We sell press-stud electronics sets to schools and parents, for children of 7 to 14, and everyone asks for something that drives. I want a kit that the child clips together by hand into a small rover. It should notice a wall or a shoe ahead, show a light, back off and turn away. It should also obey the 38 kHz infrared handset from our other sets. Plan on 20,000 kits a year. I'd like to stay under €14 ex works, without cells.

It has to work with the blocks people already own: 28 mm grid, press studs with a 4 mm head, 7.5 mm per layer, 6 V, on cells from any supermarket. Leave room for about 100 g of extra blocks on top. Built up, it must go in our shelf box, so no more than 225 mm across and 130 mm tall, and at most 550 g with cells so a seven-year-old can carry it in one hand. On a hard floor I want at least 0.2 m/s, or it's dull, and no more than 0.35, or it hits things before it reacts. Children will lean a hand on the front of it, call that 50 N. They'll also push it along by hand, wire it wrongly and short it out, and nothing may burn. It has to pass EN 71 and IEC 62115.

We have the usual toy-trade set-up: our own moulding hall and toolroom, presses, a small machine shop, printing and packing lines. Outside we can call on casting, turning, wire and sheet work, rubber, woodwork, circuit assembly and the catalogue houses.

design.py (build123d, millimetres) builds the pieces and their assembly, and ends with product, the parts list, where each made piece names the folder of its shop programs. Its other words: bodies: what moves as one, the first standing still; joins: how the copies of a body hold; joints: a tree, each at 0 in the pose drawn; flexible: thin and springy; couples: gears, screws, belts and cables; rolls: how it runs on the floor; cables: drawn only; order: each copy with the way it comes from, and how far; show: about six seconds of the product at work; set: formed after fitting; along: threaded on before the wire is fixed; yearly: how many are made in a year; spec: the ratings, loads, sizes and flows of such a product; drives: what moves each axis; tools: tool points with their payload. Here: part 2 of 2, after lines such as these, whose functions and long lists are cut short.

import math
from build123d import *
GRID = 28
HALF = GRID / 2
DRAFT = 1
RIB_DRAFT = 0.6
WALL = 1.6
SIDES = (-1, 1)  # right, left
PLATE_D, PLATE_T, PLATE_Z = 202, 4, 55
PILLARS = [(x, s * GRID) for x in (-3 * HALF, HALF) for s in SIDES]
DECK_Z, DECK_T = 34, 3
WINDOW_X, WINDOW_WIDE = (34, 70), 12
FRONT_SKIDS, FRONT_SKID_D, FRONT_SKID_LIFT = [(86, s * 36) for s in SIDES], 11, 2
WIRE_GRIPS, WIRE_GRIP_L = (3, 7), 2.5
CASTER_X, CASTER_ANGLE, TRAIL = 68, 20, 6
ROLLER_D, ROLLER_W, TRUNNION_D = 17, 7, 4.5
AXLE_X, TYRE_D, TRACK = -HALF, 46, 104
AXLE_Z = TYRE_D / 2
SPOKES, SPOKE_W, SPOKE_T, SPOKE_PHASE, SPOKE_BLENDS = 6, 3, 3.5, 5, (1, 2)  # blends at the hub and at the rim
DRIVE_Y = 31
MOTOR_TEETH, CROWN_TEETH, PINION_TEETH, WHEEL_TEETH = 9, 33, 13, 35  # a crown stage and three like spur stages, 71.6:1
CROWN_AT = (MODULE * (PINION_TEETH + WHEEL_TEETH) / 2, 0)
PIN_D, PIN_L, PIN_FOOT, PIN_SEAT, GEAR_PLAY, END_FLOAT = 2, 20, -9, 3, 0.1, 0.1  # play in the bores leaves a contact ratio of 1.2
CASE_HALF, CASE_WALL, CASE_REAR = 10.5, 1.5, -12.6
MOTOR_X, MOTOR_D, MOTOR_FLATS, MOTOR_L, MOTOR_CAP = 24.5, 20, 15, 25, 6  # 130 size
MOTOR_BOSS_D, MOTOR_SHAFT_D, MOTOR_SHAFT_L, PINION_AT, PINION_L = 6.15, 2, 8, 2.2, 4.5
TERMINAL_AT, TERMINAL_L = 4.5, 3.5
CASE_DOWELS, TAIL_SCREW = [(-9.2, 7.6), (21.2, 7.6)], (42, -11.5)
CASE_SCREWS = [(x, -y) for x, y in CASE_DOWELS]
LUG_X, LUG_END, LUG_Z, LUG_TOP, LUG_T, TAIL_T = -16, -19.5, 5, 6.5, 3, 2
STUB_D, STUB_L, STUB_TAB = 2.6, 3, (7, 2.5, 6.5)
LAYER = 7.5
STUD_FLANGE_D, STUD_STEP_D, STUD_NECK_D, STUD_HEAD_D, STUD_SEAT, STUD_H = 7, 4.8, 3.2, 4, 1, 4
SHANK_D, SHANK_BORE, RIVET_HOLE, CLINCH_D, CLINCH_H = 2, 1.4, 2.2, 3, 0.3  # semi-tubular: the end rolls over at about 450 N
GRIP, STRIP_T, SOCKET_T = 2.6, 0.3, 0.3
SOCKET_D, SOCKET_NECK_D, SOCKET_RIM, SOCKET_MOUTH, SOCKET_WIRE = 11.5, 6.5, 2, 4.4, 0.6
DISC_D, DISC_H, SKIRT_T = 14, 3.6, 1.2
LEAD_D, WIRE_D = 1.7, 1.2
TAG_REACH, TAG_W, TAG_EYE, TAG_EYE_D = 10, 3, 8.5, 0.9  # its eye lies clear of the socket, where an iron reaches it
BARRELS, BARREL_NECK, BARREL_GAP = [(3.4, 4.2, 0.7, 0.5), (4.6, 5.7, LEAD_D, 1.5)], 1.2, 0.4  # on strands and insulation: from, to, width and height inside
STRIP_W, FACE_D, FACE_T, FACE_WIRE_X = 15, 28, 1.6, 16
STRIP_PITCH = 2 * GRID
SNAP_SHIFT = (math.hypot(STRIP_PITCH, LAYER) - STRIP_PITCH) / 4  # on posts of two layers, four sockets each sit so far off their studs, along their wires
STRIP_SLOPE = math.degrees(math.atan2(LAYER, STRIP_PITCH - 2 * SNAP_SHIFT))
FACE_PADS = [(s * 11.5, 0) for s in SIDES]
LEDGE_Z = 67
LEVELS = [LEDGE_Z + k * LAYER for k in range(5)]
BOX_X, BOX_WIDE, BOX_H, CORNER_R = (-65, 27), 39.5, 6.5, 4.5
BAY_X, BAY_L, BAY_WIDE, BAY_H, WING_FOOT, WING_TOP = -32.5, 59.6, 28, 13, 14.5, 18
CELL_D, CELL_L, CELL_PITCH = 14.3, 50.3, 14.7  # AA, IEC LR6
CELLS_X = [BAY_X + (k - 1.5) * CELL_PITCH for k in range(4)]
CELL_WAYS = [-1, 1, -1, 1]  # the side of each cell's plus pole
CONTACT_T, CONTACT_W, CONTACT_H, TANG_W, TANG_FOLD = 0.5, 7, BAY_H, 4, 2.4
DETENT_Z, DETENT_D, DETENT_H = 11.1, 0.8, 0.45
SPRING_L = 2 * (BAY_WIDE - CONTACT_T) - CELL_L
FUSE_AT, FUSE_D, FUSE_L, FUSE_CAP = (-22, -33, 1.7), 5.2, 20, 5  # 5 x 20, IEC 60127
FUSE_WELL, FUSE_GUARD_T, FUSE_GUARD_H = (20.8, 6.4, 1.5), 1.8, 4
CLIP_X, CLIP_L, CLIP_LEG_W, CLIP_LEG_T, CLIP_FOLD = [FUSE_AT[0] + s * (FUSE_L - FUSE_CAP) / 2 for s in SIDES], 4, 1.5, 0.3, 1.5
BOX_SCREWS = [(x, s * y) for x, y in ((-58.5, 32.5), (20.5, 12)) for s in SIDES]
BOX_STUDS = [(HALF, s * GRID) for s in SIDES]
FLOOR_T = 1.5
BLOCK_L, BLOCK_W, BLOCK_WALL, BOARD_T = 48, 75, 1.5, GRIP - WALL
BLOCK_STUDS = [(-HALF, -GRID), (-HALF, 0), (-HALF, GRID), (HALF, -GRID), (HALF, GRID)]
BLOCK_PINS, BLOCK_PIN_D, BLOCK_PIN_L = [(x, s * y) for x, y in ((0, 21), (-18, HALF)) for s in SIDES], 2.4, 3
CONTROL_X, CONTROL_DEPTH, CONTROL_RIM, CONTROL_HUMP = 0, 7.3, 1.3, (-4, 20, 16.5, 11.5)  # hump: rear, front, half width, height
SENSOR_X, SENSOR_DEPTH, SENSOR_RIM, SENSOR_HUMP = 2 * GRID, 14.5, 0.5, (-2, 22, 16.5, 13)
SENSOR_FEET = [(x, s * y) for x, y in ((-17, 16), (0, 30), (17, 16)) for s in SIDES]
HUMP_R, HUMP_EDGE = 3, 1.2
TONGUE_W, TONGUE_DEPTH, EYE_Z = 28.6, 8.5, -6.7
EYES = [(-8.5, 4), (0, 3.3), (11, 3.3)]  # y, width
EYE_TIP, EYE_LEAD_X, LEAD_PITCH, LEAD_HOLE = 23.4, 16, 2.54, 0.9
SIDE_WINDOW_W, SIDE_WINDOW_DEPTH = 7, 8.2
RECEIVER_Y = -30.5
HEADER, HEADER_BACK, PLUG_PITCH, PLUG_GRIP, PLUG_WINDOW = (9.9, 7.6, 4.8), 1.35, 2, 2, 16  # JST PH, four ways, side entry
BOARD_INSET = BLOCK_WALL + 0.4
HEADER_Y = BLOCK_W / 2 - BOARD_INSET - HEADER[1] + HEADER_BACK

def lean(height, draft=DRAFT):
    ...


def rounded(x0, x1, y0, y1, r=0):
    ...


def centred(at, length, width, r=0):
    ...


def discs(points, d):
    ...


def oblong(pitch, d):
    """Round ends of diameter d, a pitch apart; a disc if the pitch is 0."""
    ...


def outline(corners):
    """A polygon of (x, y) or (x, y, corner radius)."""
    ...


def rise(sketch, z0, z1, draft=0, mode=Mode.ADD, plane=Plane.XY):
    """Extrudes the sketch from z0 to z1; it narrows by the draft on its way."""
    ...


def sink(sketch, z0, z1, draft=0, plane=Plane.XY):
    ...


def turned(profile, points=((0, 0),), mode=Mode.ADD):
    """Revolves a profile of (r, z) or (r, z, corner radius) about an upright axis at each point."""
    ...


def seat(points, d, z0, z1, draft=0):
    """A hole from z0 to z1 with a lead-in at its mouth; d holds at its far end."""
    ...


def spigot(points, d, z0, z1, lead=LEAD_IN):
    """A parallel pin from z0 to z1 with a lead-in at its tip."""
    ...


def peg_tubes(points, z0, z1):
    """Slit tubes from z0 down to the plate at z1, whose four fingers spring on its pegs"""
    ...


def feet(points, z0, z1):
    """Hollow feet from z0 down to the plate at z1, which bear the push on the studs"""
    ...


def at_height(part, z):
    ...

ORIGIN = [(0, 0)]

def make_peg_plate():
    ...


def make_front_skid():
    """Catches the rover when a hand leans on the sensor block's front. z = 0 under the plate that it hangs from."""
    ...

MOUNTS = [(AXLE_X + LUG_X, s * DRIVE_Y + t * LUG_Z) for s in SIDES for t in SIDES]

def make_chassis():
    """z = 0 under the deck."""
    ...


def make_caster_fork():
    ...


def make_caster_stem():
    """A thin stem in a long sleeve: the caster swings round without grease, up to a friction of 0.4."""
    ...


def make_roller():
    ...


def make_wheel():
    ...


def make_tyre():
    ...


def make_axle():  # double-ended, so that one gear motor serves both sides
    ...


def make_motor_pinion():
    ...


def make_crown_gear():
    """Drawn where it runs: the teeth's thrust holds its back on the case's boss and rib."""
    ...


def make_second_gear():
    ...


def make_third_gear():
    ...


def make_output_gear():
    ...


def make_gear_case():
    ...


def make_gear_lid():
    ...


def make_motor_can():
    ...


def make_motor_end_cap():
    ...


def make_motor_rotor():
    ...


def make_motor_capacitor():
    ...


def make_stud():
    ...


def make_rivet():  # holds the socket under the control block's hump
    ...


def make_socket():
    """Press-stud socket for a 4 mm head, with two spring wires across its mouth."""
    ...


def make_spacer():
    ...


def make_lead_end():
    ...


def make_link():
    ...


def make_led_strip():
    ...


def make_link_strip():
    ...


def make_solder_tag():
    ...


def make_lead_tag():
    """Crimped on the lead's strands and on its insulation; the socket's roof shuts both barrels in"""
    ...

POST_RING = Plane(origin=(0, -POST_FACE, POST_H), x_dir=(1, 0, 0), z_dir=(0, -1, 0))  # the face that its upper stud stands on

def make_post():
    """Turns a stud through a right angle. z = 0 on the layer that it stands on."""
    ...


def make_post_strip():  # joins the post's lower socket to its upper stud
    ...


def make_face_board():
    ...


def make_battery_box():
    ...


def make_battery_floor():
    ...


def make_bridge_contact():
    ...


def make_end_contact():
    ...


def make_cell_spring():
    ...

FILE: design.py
def make_cell():
    r = CELL_D / 2
    with BuildPart() as p:
        turned([(0, 0), (r - 0.4, 0), (r, 0.5), (r, 48.6), (r - 0.4, 49.1), (2.55, 49.1), (2.55, CELL_L), (0, CELL_L)])
    return p.part


def make_fuse():
    r, end, cap = FUSE_D / 2, FUSE_L / 2, FUSE_L / 2 - FUSE_CAP
    with BuildPart() as p:
        turned([(0, -end), (r, -end, 0.4), (r, -cap), (r - 0.3, -cap), (r - 0.3, cap), (r, cap), (r, end, 0.4), (0, end)])
    return p.part


def make_fuse_clip():
    end, floor = CLIP_L / 2, -FUSE_AT[2] - FUSE_WELL[2]
    under, t = floor - WALL, CLIP_LEG_T
    with BuildPart() as p:
        rise(discs(ORIGIN, FUSE_D + 0.7), -end, end, plane=Plane.YZ)
        rise(rounded(-end, end, -1.6, 1.6), floor, -2)
        sink(discs(ORIGIN, FUSE_D), -end, end, plane=Plane.YZ)
        sink(rounded(-end, end, -FUSE_D, FUSE_D), 1.3, FUSE_D)
        for s in SIDES:  # plain solder legs, folded outward under the well once the clip is fitted
            leg = [(end, floor), (end, under), (end + CLIP_FOLD, under), (end + CLIP_FOLD, under - t), (end - t, under - t, t), (end - t, floor)]
            rise(outline([(s * x, *rest) for x, *rest in leg]), -CLIP_LEG_W / 2, CLIP_LEG_W / 2, plane=Plane.XZ)
    return p.part


# Control and sensor blocks

def block_outline(inset):
    return centred((0, 0), BLOCK_L - 2 * inset, BLOCK_W - 2 * inset, CORNER_R - inset)


def block_base(p, depth, rim, floor):
    """A tray with four tubes that bear the board; the cover's pins are cemented into them."""
    rise(block_outline(0), rim, -depth, DRAFT)
    fillet(at_height(p.part, -depth), 0.6)
    sink(block_outline(BLOCK_WALL), rim, floor - depth, DRAFT)
    rise(discs(BLOCK_PINS, BLOCK_PIN_D + 2.8), floor - depth, -GRIP, DRAFT)
    seat(BLOCK_PINS, BLOCK_PIN_D + 0.1, -GRIP, -GRIP - BLOCK_PIN_L)
    sink(discs(BLOCK_PINS, BLOCK_PIN_D + 0.1), -GRIP - BLOCK_PIN_L, floor - depth, RIB_DRAFT)


def block_cover(p, hump):
    rear, front, wide, high = hump
    rise(rounded(rear, front, -wide, wide, HUMP_R), 0, high, 2 * DRAFT)
    fillet(at_height(p.part, high), HUMP_EDGE)
    rise(block_outline(BLOCK_WALL + 0.15), -WALL, 0)
    sink(rounded(rear + BLOCK_WALL, front - BLOCK_WALL, BLOCK_WALL - wide, wide - BLOCK_WALL, HUMP_R - BLOCK_WALL), -WALL, high - BLOCK_WALL, 2 * DRAFT)
    sink(discs(BLOCK_STUDS, RIVET_HOLE), -WALL, 0)
    spigot(BLOCK_PINS, BLOCK_PIN_D, -WALL, 0.2 - GRIP - BLOCK_PIN_L)


def block_board(rivets, leads):
    rise(block_outline(BOARD_INSET), 0, BOARD_T)
    sink(discs(rivets, RIVET_HOLE), 0, BOARD_T)
    sink(discs(BLOCK_PINS, BLOCK_PIN_D + 0.3), 0, BOARD_T)
    sink(discs(leads, LEAD_HOLE), 0, BOARD_T)


CONTROL_SOCKETS = BLOCK_STUDS + [(HALF, 0)]
HEADER_PINS = [((k - 1.5) * PLUG_PITCH, HEADER_Y) for k in range(4)]
EYE_LEADS = [(EYE_LEAD_X, y + s * LEAD_PITCH / 2) for y, _ in EYES for s in SIDES]
RECEIVER_LEADS = [(k * LEAD_PITCH, RECEIVER_Y) for k in (1, 0, -1)]  # 1 OUT, 2 GND, 3 VS: it hangs leads up with its lens to -y, so pin 1 lies at +x


def plug_window():
    return rounded(-PLUG_WINDOW / 2, PLUG_WINDOW / 2, BLOCK_W / 2 - BOARD_INSET - 0.5, BLOCK_W / 2 + 1)


def make_control_base():
    with BuildPart() as p:
        block_base(p, CONTROL_DEPTH, CONTROL_RIM, 1.3)
        sink(discs(CONTROL_SOCKETS, SOCKET_D + 0.5), -CONTROL_DEPTH, 1.3 - CONTROL_DEPTH)
        # Notch in the floor for the motors' socket, and a window in the left wall with room for fingernails beside the plug
        sink(rounded(-HEADER[0] / 2 - 0.3, HEADER[0] / 2 + 0.3, HEADER_Y - HEADER_BACK - 0.3, BLOCK_W / 2), -CONTROL_DEPTH, 1.3 - CONTROL_DEPTH)
        sink(plug_window(), -CONTROL_DEPTH, 0.2 - GRIP, DRAFT)
    return p.part


def make_control_cover():
    with BuildPart() as p:
        block_cover(p, CONTROL_HUMP)
        sink(centred((0, HEADER_Y), HEADER[0], 3, 1), -WALL, 0.6 - WALL)  # clears the socket's joints
    return p.part


def make_control_board():
    with BuildPart() as p:
        block_board(CONTROL_SOCKETS, HEADER_PINS)
    return p.part


def make_sensor_base():
    floor = BLOCK_WALL - SENSOR_DEPTH
    with BuildPart() as p:
        block_base(p, SENSOR_DEPTH, SENSOR_RIM, BLOCK_WALL)
        # Notch for the cover's tongue, and window of the handset's receiver
        for half, depth, z0, z1, plane in ((TONGUE_W / 2, TONGUE_DEPTH, BLOCK_L / 2 - 2, BLOCK_L / 2, Plane.YZ), (SIDE_WINDOW_W / 2, SIDE_WINDOW_DEPTH, BLOCK_W / 2 - 2, BLOCK_W / 2, Plane.XZ)):
            sink(outline([(-half, -depth), (half, -depth), (half + lean(depth), SENSOR_RIM), (-half - lean(depth), SENSOR_RIM)]), z0, z1, plane=plane)
        for (a, _), (b, _) in zip(EYES, EYES[1:]):
            rise(rounded(EYE_LEAD_X - 2, BLOCK_L / 2 - BLOCK_WALL - 1.5, (a + b) / 2 - 0.7, (a + b) / 2 + 0.7), floor, -GRIP, RIB_DRAFT)
        peg_tubes([(0, s * HALF) for s in SIDES], -SENSOR_DEPTH, PLATE_Z - LEVELS[1])
        feet(SENSOR_FEET, -SENSOR_DEPTH, PLATE_Z - LEVELS[1])
    return p.part


def make_sensor_cover():
    front, half = BLOCK_L / 2, TONGUE_W / 2 - 0.1
    with BuildPart() as p:
        block_cover(p, SENSOR_HUMP)
        # Tongue with three arched openings
        rise(rounded(front - BLOCK_WALL - 0.15, front - lean(SENSOR_RIM + WALL), -half - lean(TONGUE_DEPTH - WALL), half + lean(TONGUE_DEPTH - WALL)), -WALL, 0)
        rise(rounded(front - BLOCK_WALL - 0.15, front - lean(SENSOR_RIM + WALL), -half - lean(TONGUE_DEPTH - WALL), half + lean(TONGUE_DEPTH - WALL)), -WALL, 0.1 - TONGUE_DEPTH, DRAFT)
        for y, w in EYES:
            sink(Pos(y, EYE_Z - TONGUE_DEPTH / 2) * Rot(0, 0, 90) * oblong(TONGUE_DEPTH, w), front - 2, front, plane=Plane.YZ)
        sink(centred((0, RECEIVER_Y), 8, 3, 1), -WALL, 0.6 - WALL)  # clears the receiver's joints
    return p.part


def make_sensor_board():
    with BuildPart() as p:
        block_board(BLOCK_STUDS, EYE_LEADS + RECEIVER_LEADS)
    return p.part


def make_eye():
    """A 3 mm emitter or phototransistor that looks along +x, with its leads bent up through the board."""
    back = EYE_TIP - 5.2
    with BuildPart() as p:
        with BuildPart(mode=Mode.PRIVATE) as body:
            turned([(0, back), (1.9, back), (1.9, back + 1), (1.5, back + 1), (1.5, EYE_TIP, 1.45), (0, EYE_TIP)])
        add(body.part.moved(Plane.YZ.location).moved(Pos(0, 0, EYE_Z)))
        for y in (-LEAD_PITCH / 2, LEAD_PITCH / 2):
            rise(rounded(EYE_LEAD_X - 0.25, back, y - 0.25, y + 0.25), EYE_Z - 0.25, EYE_Z + 0.25)
            rise(centred((EYE_LEAD_X, y), 0.5, 0.5), EYE_Z, 0.8 - WALL)
    return p.part


def make_receiver():
    """38 kHz receiver in a 6 x 7 case; it hangs under the board and looks out of the side window."""
    with BuildPart() as p:
        rise(rounded(-3, 3, RECEIVER_Y - 3, RECEIVER_Y + 1), -GRIP, -GRIP - 7)
        with Locations((0, RECEIVER_Y - 2.8, -GRIP - 3.5)):
            Sphere(2.2)
        for at in RECEIVER_LEADS:
            rise(centred(at, 0.5, 0.5), -GRIP, 0.4 - WALL)
    return p.part


def make_header():  # JST S4B-PH-K, its mouth toward +y
    width, depth, high = HEADER
    mouth = depth - HEADER_BACK
    with BuildPart() as p:
        rise(rounded(-width / 2, width / 2, -HEADER_BACK, mouth), 0, -high)
        sink(rounded(0.5 - width / 2, width / 2 - 0.5, 1.5, mouth), -0.5, 0.5 - high)
        sink(rounded(-2.5, 2.5, 2.5, mouth), -high, -1)  # keyway
        sink(rounded(-width, width, 3.5, 5), 1 - high / 2, -1 - high / 2)  # windows for the plug's catches
        for x, _ in HEADER_PINS:
            rise(centred((x, 0), 0.5, 0.5), 0, BOARD_T + 0.4)
    return p.part


def make_plug():  # JST PHR-4
    width, depth, high = HEADER
    mouth, side = depth - HEADER_BACK, width / 2 - 0.5
    with BuildPart() as p:
        rise(rounded(-side, side, 1.5, mouth), -0.5, 0.5 - high)
        rise(rounded(-2.4, 2.4, 2.7, mouth), -1, 0.1 - high)  # key
        for s in SIDES:  # catches
            rise(outline([(s * side, 5), (s * (side + 0.3), 5), (s * side, 3.7)]), 0.8 - high / 2, -0.8 - high / 2)
        rise(rounded(-width / 2, width / 2, mouth, mouth + PLUG_GRIP), -0.1, 0.1 - high)
    return p.part


def make_tapping_screw(d, length):
    head, high = 1.9 * d, 0.83 * d
    with BuildPart() as p:
        turned([(0, -length), (0.2, -length), (d / 2, 0.8 * d - length), (d / 2, 0), (head / 2, 0), (head / 2, high, 0.8), (0, high)])
        for angle in (0, 90):
            sink(centred((0, 0), 2.4, 0.5), high, 0.6, plane=Plane.XY.rotated((0, 0, angle)))
    return p.part


def make_washer(bore, d, t):
    with BuildPart() as p:
        turned([(bore / 2, 0), (d / 2, 0), (d / 2, t), (bore / 2, t)])
    return p.part


def make_gear_pin():
    r = PIN_D / 2
    with BuildPart() as p:
        turned([(0, 0), (r - 0.2, 0), (r, 0.2), (r, PIN_L - 0.2), (r - 0.2, PIN_L), (0, PIN_L)])
    return p.part


# Places

def meshed(driver_at, driver_angle, driver_teeth, at, count):
    """The angle at which a gear's gap meets its neighbour's tooth."""
    line = math.degrees(math.atan2(at[1] - driver_at[1], at[0] - driver_at[0]))
    return line + 180 + 180 / count + (line - driver_angle) * driver_teeth / count


THIRD_ANGLE = meshed((0, 0), 0, WHEEL_TEETH, CROWN_AT, PINION_TEETH)
SECOND_ANGLE = meshed(CROWN_AT, THIRD_ANGLE, WHEEL_TEETH, (0, 0), PINION_TEETH)
CROWN_ANGLE = meshed((0, 0), SECOND_ANGLE, WHEEL_TEETH, CROWN_AT, PINION_TEETH)
PINION_ANGLE = 180 + (180 - CROWN_ANGLE * CROWN_TEETH) / MOTOR_TEETH

DRIVES = [Pos(AXLE_X, s * DRIVE_Y, AXLE_Z) * Rot(90, 0, 0) for s in SIDES]
MOTORS = [drive * Pos(MOTOR_X, 0, 0) * Rot(0, -90, 0) for drive in DRIVES]
OUTWARD = [Rot(-90 * s, 0, 0) for s in SIDES]
WHEELS = [Pos(AXLE_X, s * TRACK / 2, AXLE_Z) * turn for s, turn in zip(SIDES, OUTWARD)]
CASTER = Pos(CASTER_X, 0, 0) * Rot(0, 0, CASTER_ANGLE)
BOX, SENSOR, CONTROL = Pos(0, 0, LEDGE_Z), Pos(SENSOR_X, 0, LEVELS[1]), Pos(CONTROL_X, 0, LEVELS[3])
SPACERS = [Pos(x, y, LEVELS[1]) for x, y in BOX_STUDS]
LINKS = [Pos(GRID, k * GRID, LEVELS[2]) for k in (-1, 0, 1)]
LEAD_ENDS = [Pos(x, s * GRID, LEVELS[k]) * Rot(0, 0, angle) for x, s, k, angle in
             ((CONTROL_X - HALF, -1, 4, 15), (SENSOR_X + HALF, -1, 2, 150), (CONTROL_X - HALF, 1, 4, 35), (SENSOR_X + HALF, 1, 2, 135))]
POSTS = [Pos(CONTROL_X + HALF + SNAP_SHIFT, -GRID, LEVELS[3]), Pos(SENSOR_X + HALF - SNAP_SHIFT, -GRID, LEVELS[2])]
RINGS = [post * POST_RING.location for post in POSTS]
STRIP = Pos((RINGS[0].position + RINGS[1].position) / 2) * Rot(90, 0, 0) * Pos(0, 0, LAYER) * Rot(0, 0, -STRIP_SLOPE)
STRIP_ENDS = [STRIP * Pos(s * STRIP_PITCH / 2, 0, 0) * Rot(0, 0, 90 + 90 * s) for s in SIDES]
BOX_TAGS = [BOX * Pos(x, y, 0) * Rot(0, 0, 180) for x, y in BOX_STUDS]
CELLS = [BOX * Pos(x, -s * (BAY_WIDE - CONTACT_T - SPRING_L), CELL_D / 2) * Rot(-90 * s, 0, 0) for x, s in zip(CELLS_X, CELL_WAYS)]
contact_place = lambda x, s: BOX * Pos(x, s * BAY_WIDE, 0) * Rot(0, 0, 90 - 90 * s) * Rot(90, 0, 0)

# Every stud, by the unit that it belongs to. The first ones have a socket under them.
STUDS = {"spacer": SPACERS, "link": [link * Pos(s * HALF, 0, 0) for link in LINKS for s in SIDES], "lead": LEAD_ENDS, "ring": RINGS, "strip": STRIP_ENDS,
         "control": [CONTROL * Pos(x, y, 0) for x, y in BLOCK_STUDS], "sensor": [SENSOR * Pos(x, y, 0) for x, y in BLOCK_STUDS], "box": BOX_TAGS}
SOCKETS = {**{unit: STUDS[unit] for unit in ("spacer", "link", "lead", "ring", "strip")},
           "control": [CONTROL * Pos(x, y, 0) for x, y in CONTROL_SOCKETS], "foot": [post * Pos(0, 0, LAYER) for post in POSTS]}
TAGS = {"strip": STRIP_ENDS, "box": [place * Pos(0, 0, -SOCKET_T) for place in BOX_TAGS]}
SCREWS = {"tail": [drive * Pos(*TAIL_SCREW, TAIL_T) for drive in DRIVES],
          "box": [BOX * Pos(x, y, -BOX_H - FLOOR_T) * Rot(180, 0, 0) for x, y in BOX_SCREWS]}
CHASSIS_SCREWS = {"mount": [Pos(x, y, AXLE_Z + LUG_TOP - LUG_T) * Rot(180, 0, 0) for x, y in MOUNTS], "plate": [Pos(x, y, PLATE_Z) for x, y in PILLARS],
                  "skid": [Pos(x, y, PLATE_Z) for x, y in FRONT_SKIDS]}
every = lambda units: [place for places in units.values() for place in places]

if __name__ == "__main__":
    case, lid, can, cap, rotor, capacitor = make_gear_case(), make_gear_lid(), make_motor_can(), make_motor_end_cap(), make_motor_rotor(), make_motor_capacitor()
    pinion, crown, second, third, output, pin = make_motor_pinion(), make_crown_gear(), make_second_gear(), make_third_gear(), make_output_gear(), make_gear_pin()
    axle, wheel, tyre = make_axle(), make_wheel(), make_tyre()
    stud, socket, tag, lead_tag, washer = make_stud(), make_socket(), make_solder_tag(), make_lead_tag(), make_washer(2.2, 5, 0.3)
    spacer, link, link_strip, lead_end, post, post_strip = make_spacer(), make_link(), make_link_strip(), make_lead_end(), make_post(), make_post_strip()
    bridge, end_contact, spring, cell, clip = make_bridge_contact(), make_end_contact(), make_cell_spring(), make_cell(), make_fuse_clip()
    eye, front_skid = make_eye(), make_front_skid()
    screw, chassis_screw, case_screw = (make_tapping_screw(2.2, length) for length in (6.5, 9.5, 16))
    assembly = Compound(children=[
        Pos(0, 0, DECK_Z) * make_chassis(),  # Chassis-1
        Pos(0, 0, PLATE_Z) * make_peg_plate(),  # Peg plate-1
        *[Pos(x, y, PLATE_Z - PLATE_T) * front_skid for x, y in FRONT_SKIDS],  # Front skid
        *[drive * case for drive in DRIVES],  # Gear case
        *[drive * lid for drive in DRIVES],  # Gear lid
        *[motor * can for motor in MOTORS],  # Motor can
        *[motor * cap for motor in MOTORS],  # Motor end cap
        *[motor * rotor for motor in MOTORS],  # Motor rotor
        *[motor * Pos(0, TERMINAL_AT, -MOTOR_L - TERMINAL_L + 0.5) * capacitor for motor in MOTORS],  # Motor capacitor
        *[motor * Pos(0, 0, PINION_AT) * Rot(0, 0, PINION_ANGLE) * pinion for motor in MOTORS],  # Motor pinion
        *[drive * Pos(*CROWN_AT) * Rot(0, 0, CROWN_ANGLE) * crown for drive in DRIVES],  # Crown gear
        *[drive * Rot(0, 0, SECOND_ANGLE) * second for drive in DRIVES],  # Second gear
        *[drive * Pos(*CROWN_AT) * Rot(0, 0, THIRD_ANGLE) * third for drive in DRIVES],  # Third gear
        *[drive * output for drive in DRIVES],  # Output gear
        *[drive * Pos(*CROWN_AT, PIN_FOOT) * pin for drive in DRIVES],  # Gear pin
        *[drive * axle for drive in DRIVES],  # Axle
        *[place * Rot(0, 0, SPOKE_PHASE) * wheel for place in WHEELS],  # Wheel
        *[place * tyre for place in WHEELS],  # Tyre
        CASTER * make_caster_fork(),  # Caster fork-1
        CASTER * Pos(TRAIL, 0, ROLLER_D / 2) * Rot(90, 0, 0) * make_roller(),  # Roller-1
        CASTER * make_caster_stem(),  # Caster stem-1
        BOX * make_battery_box(),  # Battery box-1
        BOX * make_battery_floor(),  # Battery floor-1
        *[contact_place(CELLS_X[k] + CELL_PITCH / 2, CELL_WAYS[k]) * bridge for k in range(3)],  # Bridge contact
        *[contact_place(x, 1) * end_contact for x in CELLS_X[::3]],  # End contact
        *[place * Pos(0, 0, -SPRING_L) * spring for place in CELLS],  # Cell spring
        *[place * cell for place in CELLS],  # Cell
        *[BOX * Pos(x, *FUSE_AT[1:]) * clip for x in CLIP_X],  # Fuse clip
        BOX * Pos(*FUSE_AT) * Rot(0, 90, 0) * make_fuse(),  # Fuse-1
        SENSOR * make_sensor_base(),  # Sensor base-1
        SENSOR * make_sensor_cover(),  # Sensor cover-1
        SENSOR * Pos(0, 0, -GRIP) * make_sensor_board(),  # Sensor board-1
        *[SENSOR * Pos(0, y, 0) * eye for y, _ in EYES[::2]],  # Infrared emitter
        SENSOR * Pos(0, EYES[1][0], 0) * eye,  # Phototransistor-1
        SENSOR * make_receiver(),  # Infrared receiver-1
        CONTROL * make_control_base(),  # Control base-1
        CONTROL * make_control_cover(),  # Control cover-1
        CONTROL * Pos(0, 0, -GRIP) * make_control_board(),  # Control board-1
        CONTROL * Pos(*CONTROL_SOCKETS[-1]) * make_rivet(),  # Rivet-1
        CONTROL * Pos(0, HEADER_Y, -GRIP) * make_header(),  # Motor header-1
        CONTROL * Pos(0, HEADER_Y, -GRIP) * make_plug(),  # Motor plug-1
        *[place * spacer for place in SPACERS],  # Spacer
        *[place * link for place in LINKS],  # Link
        *[place * Pos(0, 0, -GRIP) * link_strip for place in LINKS],  # Link strip
        *[place * lead_end for place in LEAD_ENDS],  # Lead end
        *[place * post for place in POSTS],  # Post
        *[place * post_strip for place in POSTS],  # Post strip
        STRIP * make_led_strip(),  # LED strip-1
        STRIP * make_face_board(),  # Face board-1
        *[place * stud for place in every(STUDS)],  # Stud
        *[place * socket for place in every(SOCKETS)],  # Socket
        *[place * Pos(0, 0, -GRIP) * tag for place in every(TAGS)],  # Solder tag
        *[place * Pos(0, 0, -GRIP) * lead_tag for place in LEAD_ENDS],  # Lead tag
        *[place * Pos(0, 0, -GRIP - SOCKET_T) * washer for place in STUDS["sensor"]],  # Stud washer
        *[place * screw for place in every(SCREWS)],  # Screw
        *[place * chassis_screw for place in every(CHASSIS_SCREWS)],  # Chassis screw
        *[drive * Pos(*at, CASE_HALF) * case_screw for drive in DRIVES for at in CASE_SCREWS],  # Case screw
    ])


def numbered(piece, units):
    """The copies' names, by unit."""
    count = iter(range(1, 100))
    return {unit: [f"{piece}-{next(count)}" for _ in places] for unit, places in units.items()}


STUD, SOCKET, TAG, SCREW = numbered("Stud", STUDS), numbered("Socket", SOCKETS), numbered("Solder tag", TAGS), numbered("Screw", SCREWS)
CHASSIS_SCREW = numbered("Chassis screw", CHASSIS_SCREWS)
copies = lambda piece, *numbers: [f"{piece}-{n}" for n in numbers]
UP, DOWN, RIGHT, LEFT = [0, 0, 1], [0, 0, -1], [0, -1, 0], [0, 1, 0]


def made(folder, material, finish, **more):
    return {"folder": folder, "material": material, "finish": finish, **more}


def put(names, way=None, travel=20):
    return {"put": [names] if isinstance(names, str) else list(names), **({"from": way, "travel": travel} if way else {})}


def group(name, *steps):
    return {"group": name, "steps": list(steps)}


def wire(d, finish, *points):
    """Points are (x, y, z), or ((x, y, z), direction)."""
    return {"d": d, "finish": finish, "through": [["frame", *([list(v) for v in p] if len(p) == 2 else [list(p)])] for p in points]}


def on(place, *point):
    return tuple((place * Pos(*point)).position)


def heading(place, *way):
    return tuple((place * Pos(*way)).position - place.position)


def lead_exit(place, sign):
    """From the crimp in a lead end out through its notch (1), or back in (-1)."""
    start, _, _, height = BARRELS[1]
    return [(on(place, x, 0, -GRIP - height / 2), heading(place, sign, 0, 0)) for x in (start, DISC_D / 2 + 1)][::sign]


def motor_wire(s, pole, finish):
    """From the plug down the battery box's left side, under it, through the plate, along the deck and through its slot there to a motor's terminal."""
    lane = s * (2 + pole) * PLUG_PITCH / 2
    plug_y, plug_z = HEADER_Y + HEADER[1] - HEADER_BACK + PLUG_GRIP, LEVELS[3] - GRIP - HEADER[2] / 2
    terminal = (AXLE_X + MOTOR_X + MOTOR_L + TERMINAL_L, s * (DRIVE_Y - pole * TERMINAL_AT), AXLE_Z + TERMINAL_AT)
    x, side, over = lane - HALF, BOX_WIDE + 5.5, DECK_Z + DECK_T + 4.5
    grip = (WINDOW_X[0] - WIRE_GRIP_L + WIRE_D / 2 + 0.1, s * WIRE_GRIPS[pole > 0])
    return wire(WIRE_D, finish, ((lane, plug_y, plug_z), LEFT), ((lane, side - 1.5, plug_z - 6), DOWN), ((x, side, PLATE_Z + 8), DOWN), ((x, side - 6, PLATE_Z + 2.7), RIGHT),
                ((x, GRID + 3, PLATE_Z - 3), DOWN), ((x, GRID - 7, over), RIGHT), ((0, grip[1], over), (1, 0, 0)), ((grip[0] - 4.5, grip[1], over), (1, 0, 0)),
                ((*grip, DECK_Z + DECK_T), DOWN), ((*grip, DECK_Z - 1), DOWN), ((41 - pole, s * (11 + 2 * pole), 24), (1, 0.8 * s, 0)),
                ((49 - 2 * pole, s * 21.5, 25), (0, s, 0)), (terminal, (-1, 0, 0)))


# One body for each turning part of a drive
NAMES = ("right", "left")
SPUR_RATIO = -WHEEL_TEETH / PINION_TEETH
TRAIN = [("third gear", "Third gear", CROWN_AT, SPUR_RATIO), ("second gear", "Second gear", (0, 0), SPUR_RATIO),
         ("crown gear", "Crown gear", CROWN_AT, SPUR_RATIO), ("rotor", "Motor pinion", None, -CROWN_TEETH / MOTOR_TEETH)]
bodies, joints, couples, joins, order = {"frame": []}, [], [], [], []
for n, (side, s, drive) in enumerate(zip(NAMES, SIDES, DRIVES), 1):
    own = lambda piece: f"{piece}-{n}"
    bodies[f"{side} wheel"] = [own(p) for p in ("Axle", "Output gear", "Wheel", "Tyre")]
    joints.append({"name": f"{side} wheel", "type": "hinge", "on": "frame", "moves": f"{side} wheel", "at": on(drive, 0, 0, 0), "axis": LEFT})
    driver, driver_copy = f"{side} wheel", own("Output gear")
    for name, piece, at, ratio in TRAIN:
        name = f"{side} {name}"
        bodies[name] = [own(piece)] + ([] if at else [own("Motor rotor")])
        joints.append({"name": name, "type": "hinge", "on": "frame", "moves": name, "at": on(drive, *(at or (MOTOR_X, 0)), 0), "axis": LEFT if at else [1, 0, 0]})
        couples.append({"follows": name, "drive": driver, "ratio": ratio, "between": [own(piece), driver_copy]})
        driver, driver_copy = name, own(piece)
    joins += [[own("Motor pinion"), own("Motor rotor"), "press"], [own("Output gear"), own("Axle"), "press"], [own("Wheel"), own("Axle"), "press"], [own("Tyre"), own("Wheel"), "snap"],
              [own("Motor capacitor"), own("Motor end cap"), "solder"]]
    order += [group(f"{side} motor", put([own("Motor can"), own("Motor end cap"), own("Motor rotor")]), put(own("Motor pinion"), [-1, 0, 0]), put(own("Motor capacitor"), [1, 0, 0])),
              group(f"{side} axle", put(own("Output gear")), put(own("Axle"), LEFT, 30)),
              group(f"{side} drive", put(own("Gear case")), put(own("Gear pin"), RIGHT, 30), put(own("Crown gear"), RIGHT, 30), put(f"@{side} motor", RIGHT, 40), put(own("Second gear"), RIGHT, 40),
                    put(own("Third gear"), RIGHT, 40), put(f"@{side} axle", RIGHT, 40), put(own("Gear lid"), RIGHT, 40),
                    put(copies("Case screw", 2 * n - 1, 2 * n) + [SCREW["tail"][n - 1]], RIGHT, 35)),
              group(f"{side} wheel", put(own("Wheel")), put(own("Tyre"), [0, s, 0]))]

bodies["caster"] = ["Caster fork-1", "Caster stem-1"]
bodies["roller"] = ["Roller-1"]
joints += [{"name": "swivel", "type": "hinge", "on": "frame", "moves": "caster", "at": [CASTER_X, 0, DECK_Z], "axis": UP},
           {"name": "roller", "type": "hinge", "on": "caster", "moves": "roller", "at": on(CASTER, TRAIL, 0, ROLLER_D / 2), "axis": heading(CASTER, 0, 1, 0)}]

# Each stud is clinched over its socket, washer or tag
WASHERS = copies("Stud washer", 1, 2, 3, 4, 5)
backing = {**SOCKET, "sensor": WASHERS, "box": TAG["box"]}
joins += [[a, b, "stake"] for unit in STUD for a, b in zip(STUD[unit], backing[unit])] + [["Rivet-1", SOCKET["control"][5], "stake"]]
CARRIERS = {"spacer": copies("Spacer", 1, 2), "link": copies("Link", 1, 1, 2, 2, 3, 3), "lead": copies("Lead end", 1, 2, 3, 4), "ring": copies("Post", 1, 2), "strip": ["LED strip-1"] * 2,
            "control": ["Control cover-1"] * 5, "sensor": ["Sensor cover-1"] * 5, "box": ["Battery box-1"] * 2}
joins += [[a, b, "stake"] for unit in STUD for a, b in zip(STUD[unit], CARRIERS[unit])]
# A socket snaps over the stud under it, where there is one
joins += [[a, b, "snap"] for a, under in zip(every(SOCKET), every(SOCKETS)) for b, stud_place in zip(every(STUD), every(STUDS))
          if (Vector(on(under, 0, 0, -LAYER)) - stud_place.position).length < 2 * SNAP_SHIFT]
CONTACTS = copies("Bridge contact", 1, 2, 3) + copies("End contact", 1, 2)
OPTICS = ["Infrared emitter-1", "Infrared emitter-2", "Phototransistor-1", "Infrared receiver-1"]
joins += [["Battery floor-1", "Peg plate-1", "press"], ["Sensor base-1", "Peg plate-1", "press"], ["Caster stem-1", "Caster fork-1", "press"],
          ["Motor header-1", "Control board-1", "solder"], ["Motor plug-1", "Motor header-1", "snap"],
          ["Sensor cover-1", "Sensor base-1", "glue"], ["Control cover-1", "Control base-1", "glue"], ["Face board-1", "LED strip-1", "glue"], ["Roller-1", "Caster fork-1", "snap"],
          *[[c, "Battery box-1", "stake"] for c in CONTACTS], *[[c, *join] for c in copies("Fuse clip", 1, 2) for join in (("Battery box-1", "stake"), ("Fuse-1", "snap"))],
          *[[f"Cell spring-{k}", c, "solder"] for k, c in enumerate([CONTACTS[3], *CONTACTS[:3]], 1)], *[[c, "Battery box-1", "rests"] for c in copies("Cell", 1, 2, 3, 4)],
          *[[c, "Sensor board-1", "solder"] for c in OPTICS]]
# A post's lower socket is centred by the press and held against a pull by the angle strip
for n in (1, 2):
    joins += [[SOCKET["foot"][n - 1], f"Post strip-{n}", "solder"], [SOCKET["foot"][n - 1], f"Post-{n}", "press"]]

order += [group("caster", put("Caster fork-1"), put("Roller-1", DOWN)),
          group("end contact", put(CONTACTS[3]), put("Cell spring-1", RIGHT)),
          *[group(f"bridge {k + 1}", put(CONTACTS[k]), put(f"Cell spring-{k + 2}", [0, -CELL_WAYS[k], 0])) for k in range(3)],
          group("battery box", put("Battery box-1"), *[put(f"@{g}", UP) for g in ("end contact", "bridge 1", "bridge 2", "bridge 3")], put([CONTACTS[4], *copies("Fuse clip", 1, 2)], UP),
                put(TAG["box"], DOWN), put(STUD["box"], UP), put("Battery floor-1", DOWN), put(SCREW["box"], DOWN), put("Fuse-1", UP)),
          group("sensor board", put("Sensor board-1"), put(OPTICS, DOWN)),
          group("sensor block", put("Sensor cover-1"), put("@sensor board", DOWN), put(WASHERS, DOWN), put(STUD["sensor"], UP), put("Sensor base-1", DOWN)),

          group("control board", put("Control board-1"), put("Motor header-1", DOWN), put(SOCKET["control"][5], DOWN), put("Rivet-1", UP)),
          group("control block", put("Control cover-1"), put("@control board", DOWN), put(SOCKET["control"][:5], DOWN), put(STUD["control"], UP), put("Control base-1", DOWN)),
          *[group(f"spacer {k + 1}", put(f"Spacer-{k + 1}"), put(SOCKET["spacer"][k], DOWN), put(STUD["spacer"][k], UP)) for k in range(2)],
          *[group(f"link {k + 1}", put(f"Link-{k + 1}"), put(f"Link strip-{k + 1}", DOWN), put(SOCKET["link"][2 * k:2 * k + 2], DOWN), put(STUD["link"][2 * k:2 * k + 2], UP)) for k in range(3)],
          *[group(f"lead end {k + 1}", put(f"Lead tag-{k + 1}"), put(f"Lead end-{k + 1}", UP), put(SOCKET["lead"][k], DOWN), put(STUD["lead"][k], UP)) for k in range(4)],
          *[group(f"post foot {k + 1}", put(SOCKET["foot"][k]), put(f"Post strip-{k + 1}", UP)) for k in range(2)],
          *[group(f"post {k + 1}", put(f"Post-{k + 1}"), put(f"@post foot {k + 1}", DOWN, 25), put(SOCKET["ring"][k], LEFT), put(STUD["ring"][k], RIGHT)) for k in range(2)],
          # The face is glued on with its two wires fitted; they are then soldered to the tags' eyes, which lie open at the back
          group("strip", put("LED strip-1"), put(TAG["strip"], LEFT), put(SOCKET["strip"], LEFT), put(STUD["strip"], RIGHT), put("Face board-1", RIGHT), put("@post 1", LEFT), put("@post 2", LEFT)),
          put("Chassis-1"), *[{"put": [f"@{side} drive"], "path": [[0, s * (STUB_L + 1), 0], [0, 0, -40]]} for side, s in zip(NAMES, SIDES)],
          put(CHASSIS_SCREW["mount"], DOWN, 35), put("@right wheel", RIGHT), put("@left wheel", LEFT),
          put("@caster", DOWN, 45), put("Caster stem-1", UP, 30), put("Peg plate-1", UP), put(CHASSIS_SCREW["plate"], UP),
          put(copies("Front skid", 1, 2), DOWN), put(CHASSIS_SCREW["skid"], UP),
          # The motors' lead is brought up through the plate and laid out to the left before the battery box goes on
          put("@battery box", UP), put("@sensor block", UP, 30),
          *[{"put": [f"Cell-{k}"], "path": [[0, -s * (DETENT_H + 0.05), 0], [0, 0, 25]]} for k, s in enumerate(CELL_WAYS, 1)],
          *[put(f"@spacer {k}", UP, 25) for k in (1, 2)], *[put(f"@link {k}", UP) for k in (1, 2, 3)], put("@control block", UP), put("Motor plug-1", LEFT),
          *[put(f"@lead end {k}", UP, 30) for k in (1, 2, 3, 4)], put("@strip", UP, 30)]

MOTOR = f"brushed DC motor, 130 size with short knurled shaft ({MOTOR_SHAFT_L} mm from the can's face), 6 V 8000 rpm, 0.4 A stalled"  # the short shaft ends clear of the crown's pinion
RED, GREEN, BLUE, WHITE = "#cf1c2c plastic", "#05a870 plastic", "#1559c4 plastic", "#f1f1ee plastic"
UNDER_LEDGE = LEDGE_Z - WALL - CONTACT_T - WIRE_D / 2
tang_end = lambda k: (CELLS_X[k], BAY_WIDE - TANG_FOLD, UNDER_LEDGE)
clip_end = lambda k, dy: (CLIP_X[k] + (CLIP_L + CLIP_FOLD) / 2, FUSE_AT[1] + dy, LEDGE_Z - FUSE_WELL[2] - WALL - CLIP_LEG_T - WIRE_D / 2)
tag_end = lambda k: on(BOX_TAGS[k], TAG_EYE, 0, -GRIP - SOCKET_T - WIRE_D / 2)

product = {
    "name": "Clip-circuit rover",
    "yearly": 20000,
    "pieces": {
        "Chassis": made("chassis", "ABS", "#f5a80c plastic"),
        "Peg plate": made("peg_plate", "PC", "clear"),
        "Front skid": made("front_skid", "ABS", "#f5a80c plastic"),
        "Gear case": made("gear_case", "ABS", "#14c83c plastic"),
        "Gear lid": made("gear_lid", "ABS", "#14c83c plastic"),
        "Motor can": {"bought": MOTOR, "material": "steel", "finish": "zinc steel", "grams": 15},
        "Motor end cap": {"bought": MOTOR, "material": "PA6", "finish": "#c9c2ac plastic", "grams": 2},
        "Motor rotor": {"bought": MOTOR, "material": "steel", "finish": "steel", "grams": 0.8},
        "Motor capacitor": {"bought": "ceramic disc capacitor 100 nF 50 V", "material": "ceramic", "finish": "#c8823c plastic", "grams": 0.1},
        "Motor pinion": made("motor_pinion", "acetal (POM)", WHITE),
        "Crown gear": made("crown_gear", "acetal (POM)", WHITE),
        "Second gear": made("second_gear", "acetal (POM)", WHITE),
        "Third gear": made("third_gear", "acetal (POM)", WHITE),
        "Output gear": made("output_gear", "acetal (POM)", WHITE),
        "Gear pin": {"bought": "ISO2338 2x20"},
        "Axle": made("axle", "cold-heading steel C10C", "nickel"),
        "Wheel": made("wheel", "ABS", WHITE),
        "Tyre": {"bought": "ORING 39x3.5", "material": "rubber EPDM", "finish": "black rubber"},
        "Caster fork": made("caster_fork", "acetal (POM)", WHITE),
        "Roller": made("roller", "ABS", WHITE),
        "Caster stem": made("caster_stem", "cold-heading steel C10C", "nickel"),
        "Battery box": made("battery_box", "ABS", RED),
        "Battery floor": made("battery_floor", "ABS", RED),
        "Bridge contact": made("bridge_contact", "steel DC01", "nickel", set=True),
        "End contact": made("end_contact", "steel DC01", "nickel", set=True),
        "Cell spring": made("cell_spring", "spring steel", "nickel"),
        "Cell": {"bought": "CELL AA", "finish": "#e8962a paint", "grams": 23},  # alkaline
        "Fuse clip": {"bought": "fuse clip for 5 mm cartridges, with plain solder legs, 6 A", "material": "phosphor bronze", "finish": "nickel", "grams": 0.2, "flexible": True, "set": True},
        "Fuse": {"bought": "glass cartridge fuse 5 x 20, quick-acting F 1.25 A", "material": "glass", "finish": "chrome", "grams": 0.8},  # clear between its plated caps
        "Sensor base": made("sensor_base", "ABS", GREEN),
        "Sensor cover": made("sensor_cover", "ABS", GREEN),
        "Sensor board": made("sensor_board", "FR4", "green"),
        "Infrared emitter": {"bought": "infrared LED 3 mm, 940 nm, 50 mA", "material": "epoxy", "finish": "#30343c plastic", "grams": 0.15},
        "Phototransistor": {"bought": "phototransistor 3 mm with daylight filter, 940 nm", "material": "epoxy", "finish": "black plastic", "grams": 0.15},
        "Infrared receiver": {"bought": "infrared receiver TSOP34838, 38 kHz, 3.3 V", "material": "epoxy", "finish": "black plastic", "grams": 0.4},
        "Control base": made("control_base", "ABS", RED),
        "Control cover": made("control_cover", "ABS", GREEN),
        "Control board": made("control_board", "FR4", "green"),
        "Rivet": made("rivet", "brass C260", "nickel", set=True),
        "Motor header": {"bought": "JST PH header S4B-PH-K, 2 A", "material": "PA6", "finish": WHITE, "grams": 0.3},
        "Motor plug": {"bought": "JST PH plug PHR-4, 2 A", "material": "PA6", "finish": WHITE, "grams": 0.2},
        "Spacer": made("spacer", "ABS", BLUE),
        "Link": made("link", "ABS", BLUE),
        "Link strip": made("link_strip", "brass C260", "brass"),
        "Lead end": made("lead_end", "ABS", BLUE),
        "Post": made("post", "ABS", BLUE),
        "Post strip": made("post_strip", "brass C260", "brass"),
        "LED strip": made("led_strip", "ABS", GREEN),
        "Face board": made("face_board", "FR4", "#f3ab1c plastic"),
        "Stud": made("stud", "brass C260", "nickel", set=True),
        "Socket": {"bought": "press-stud spring socket 11.5 mm for a 4 mm head", "material": "brass", "finish": "nickel", "grams": 0.7},
        "Solder tag": made("solder_tag", "brass C260", "brass"),
        "Lead tag": made("lead_tag", "brass C260", "brass", set=True),
        "Stud washer": {"bought": "ISO7089 M2"},
        "Screw": {"bought": "TAPPING 2.2x6.5"},
        "Chassis screw": {"bought": "TAPPING 2.2x9.5"},
        "Case screw": {"bought": "TAPPING 2.2x16"},
    },
    "bodies": bodies,
    "joins": joins,
    "joints": joints,
    "couples": couples,
    # 8000 rpm over 71.6:1 is 112 rpm, or 0.27 m/s; 2.3 mN m stalled gives 0.1 N m at 65% through the greased gears, and the tyres slip at 0.04.
    "drives": [{"joint": f"{side} wheel", "by": [f"Motor can-{n}", f"Motor rotor-{n}"], "rated": 0.03, "peak": 0.1, "speed": 670} for n, side in enumerate(NAMES, 1)],
    "tools": [{"on": "Control cover-1", "at": on(CONTROL, *BLOCK_STUDS[1], STUD_H), "payload_kg": 0.1}],  # further blocks, on the free stud
    "rolls": {"along": [1, 0, 0], "wheels": [["right wheel", "Tyre-1"], ["left wheel", "Tyre-2"], ["roller", "Roller-1"]]},
    # 6 V rail: four AA cells, 0.9 A at most, through the quick 1.25 A fuse, the right spacer and the right link to both blocks; 0 V returns by the left link and spacer.
    # A crossed supply is blocked by a MOSFET in the control block and a diode in the sensor block.
    # 3.3 V rails: a regulator on each block's board, 250 mA, for its microcontroller and the receiver.
    # Motors: 0.4 A stalled, each on one 1 A bridge of the control board's DRV8847, by two wires of the four-way JST PH plug. They have no brake or encoder.
    # A shunt under each bridge lets the microcontroller switch a jammed motor off after a second; its firmware is left out
    # Obstacle sensing: the right output is on for anything seen, the left one too when the thing is on the left.
    # Both outputs, each limited to about 30 mA, reach the control board by the blue leads.
    # Handset: the receiver's output reaches the control board by the middle link. Face: five LEDs between 6 V and the right output, by the posts.
    # Stop: the kit has no switch; pulling the plug, or lifting the control block or a cell, cuts off the motors.
    "cables": [
        wire(LEAD_D, BLUE, *lead_exit(LEAD_ENDS[0], 1), (3, -22, 94.5), ((14, -20.3, 98.5), (1, 0, 0.4)), (24, -20, 100.5), (33, -20, 96.5), (39, -20, 90), (50, -18.8, 82), *lead_exit(LEAD_ENDS[1], -1)),
        wire(LEAD_D, BLUE, *lead_exit(LEAD_ENDS[2], 1), (-1, 36.5, 93.5), (7, 39, 91.5), (14, 40, 87.5), (22, 39.7, 84), (32, 38.7, 82), (44, 38, 80.5), (56, 37, 79.5), *lead_exit(LEAD_ENDS[3], -1)),
        *[motor_wire(s, pole, finish) for s in SIDES for pole, finish in ((1, "#a01824 plastic"), (-1, "#1ea03c plastic"))],
        wire(WIRE_D, "black plastic", (tang_end(0), (1, -0.5, 0)), (-40, 20, UNDER_LEDGE - 1.3), ((-8, 20, UNDER_LEDGE - 1.3), (1, 0, 0)), (tag_end(1), (1, 0, 0))),
        wire(WIRE_D, RED, (tang_end(3), RIGHT), (-16, 8, UNDER_LEDGE), (-27, -15, UNDER_LEDGE - 1), (clip_end(0, CLIP_LEG_W / 2), RIGHT)),
        wire(WIRE_D, RED, (clip_end(1, 0), (1, 0, 0)), (tag_end(0), (1, 0, 0))),
        *[wire(0.5, "tin", (on(STRIP, x, 0, -0.25), heading(STRIP, s, 0, 0)), (on(STRIP, s * (FACE_WIRE_X - 0.9), 0, -0.4), heading(STRIP, s, 0, 0)), (on(STRIP, s * FACE_WIRE_X, 0, -1.5), heading(STRIP, 0, 0, -1)),
               (on(STRIP, s * (FACE_WIRE_X + 1.6), 0, -3.4), heading(STRIP, s, 0, 0)), (on(end, TAG_EYE, 0, -GRIP - 0.25), heading(STRIP, s, 0, 0)))
          for s, (x, _), end in zip(SIDES, FACE_PADS, STRIP_ENDS)],
    ],
    "order": order,
    "show": [{"move": {"roll": 40, "swivel": 180 - CASTER_ANGLE}, "seconds": 0.8}, {"move": {"roll": 280}, "seconds": 1.5, "steady": True}, {"light": True, "seconds": 0.8},
             {"move": {"roll": 240, "swivel": -CASTER_ANGLE}, "seconds": 0.8}, {"move": {"roll": 0}, "seconds": 1.5, "steady": True}, {"light": False, "seconds": 0.5}],
    "spec": {"size": [PLATE_D, PLATE_D, 115], "grams": 486, "volts": 6,
             "loads": [{"on": "Sensor cover-1", "newtons": 50, "way": DOWN}]},  # a hand leans on the nose
}
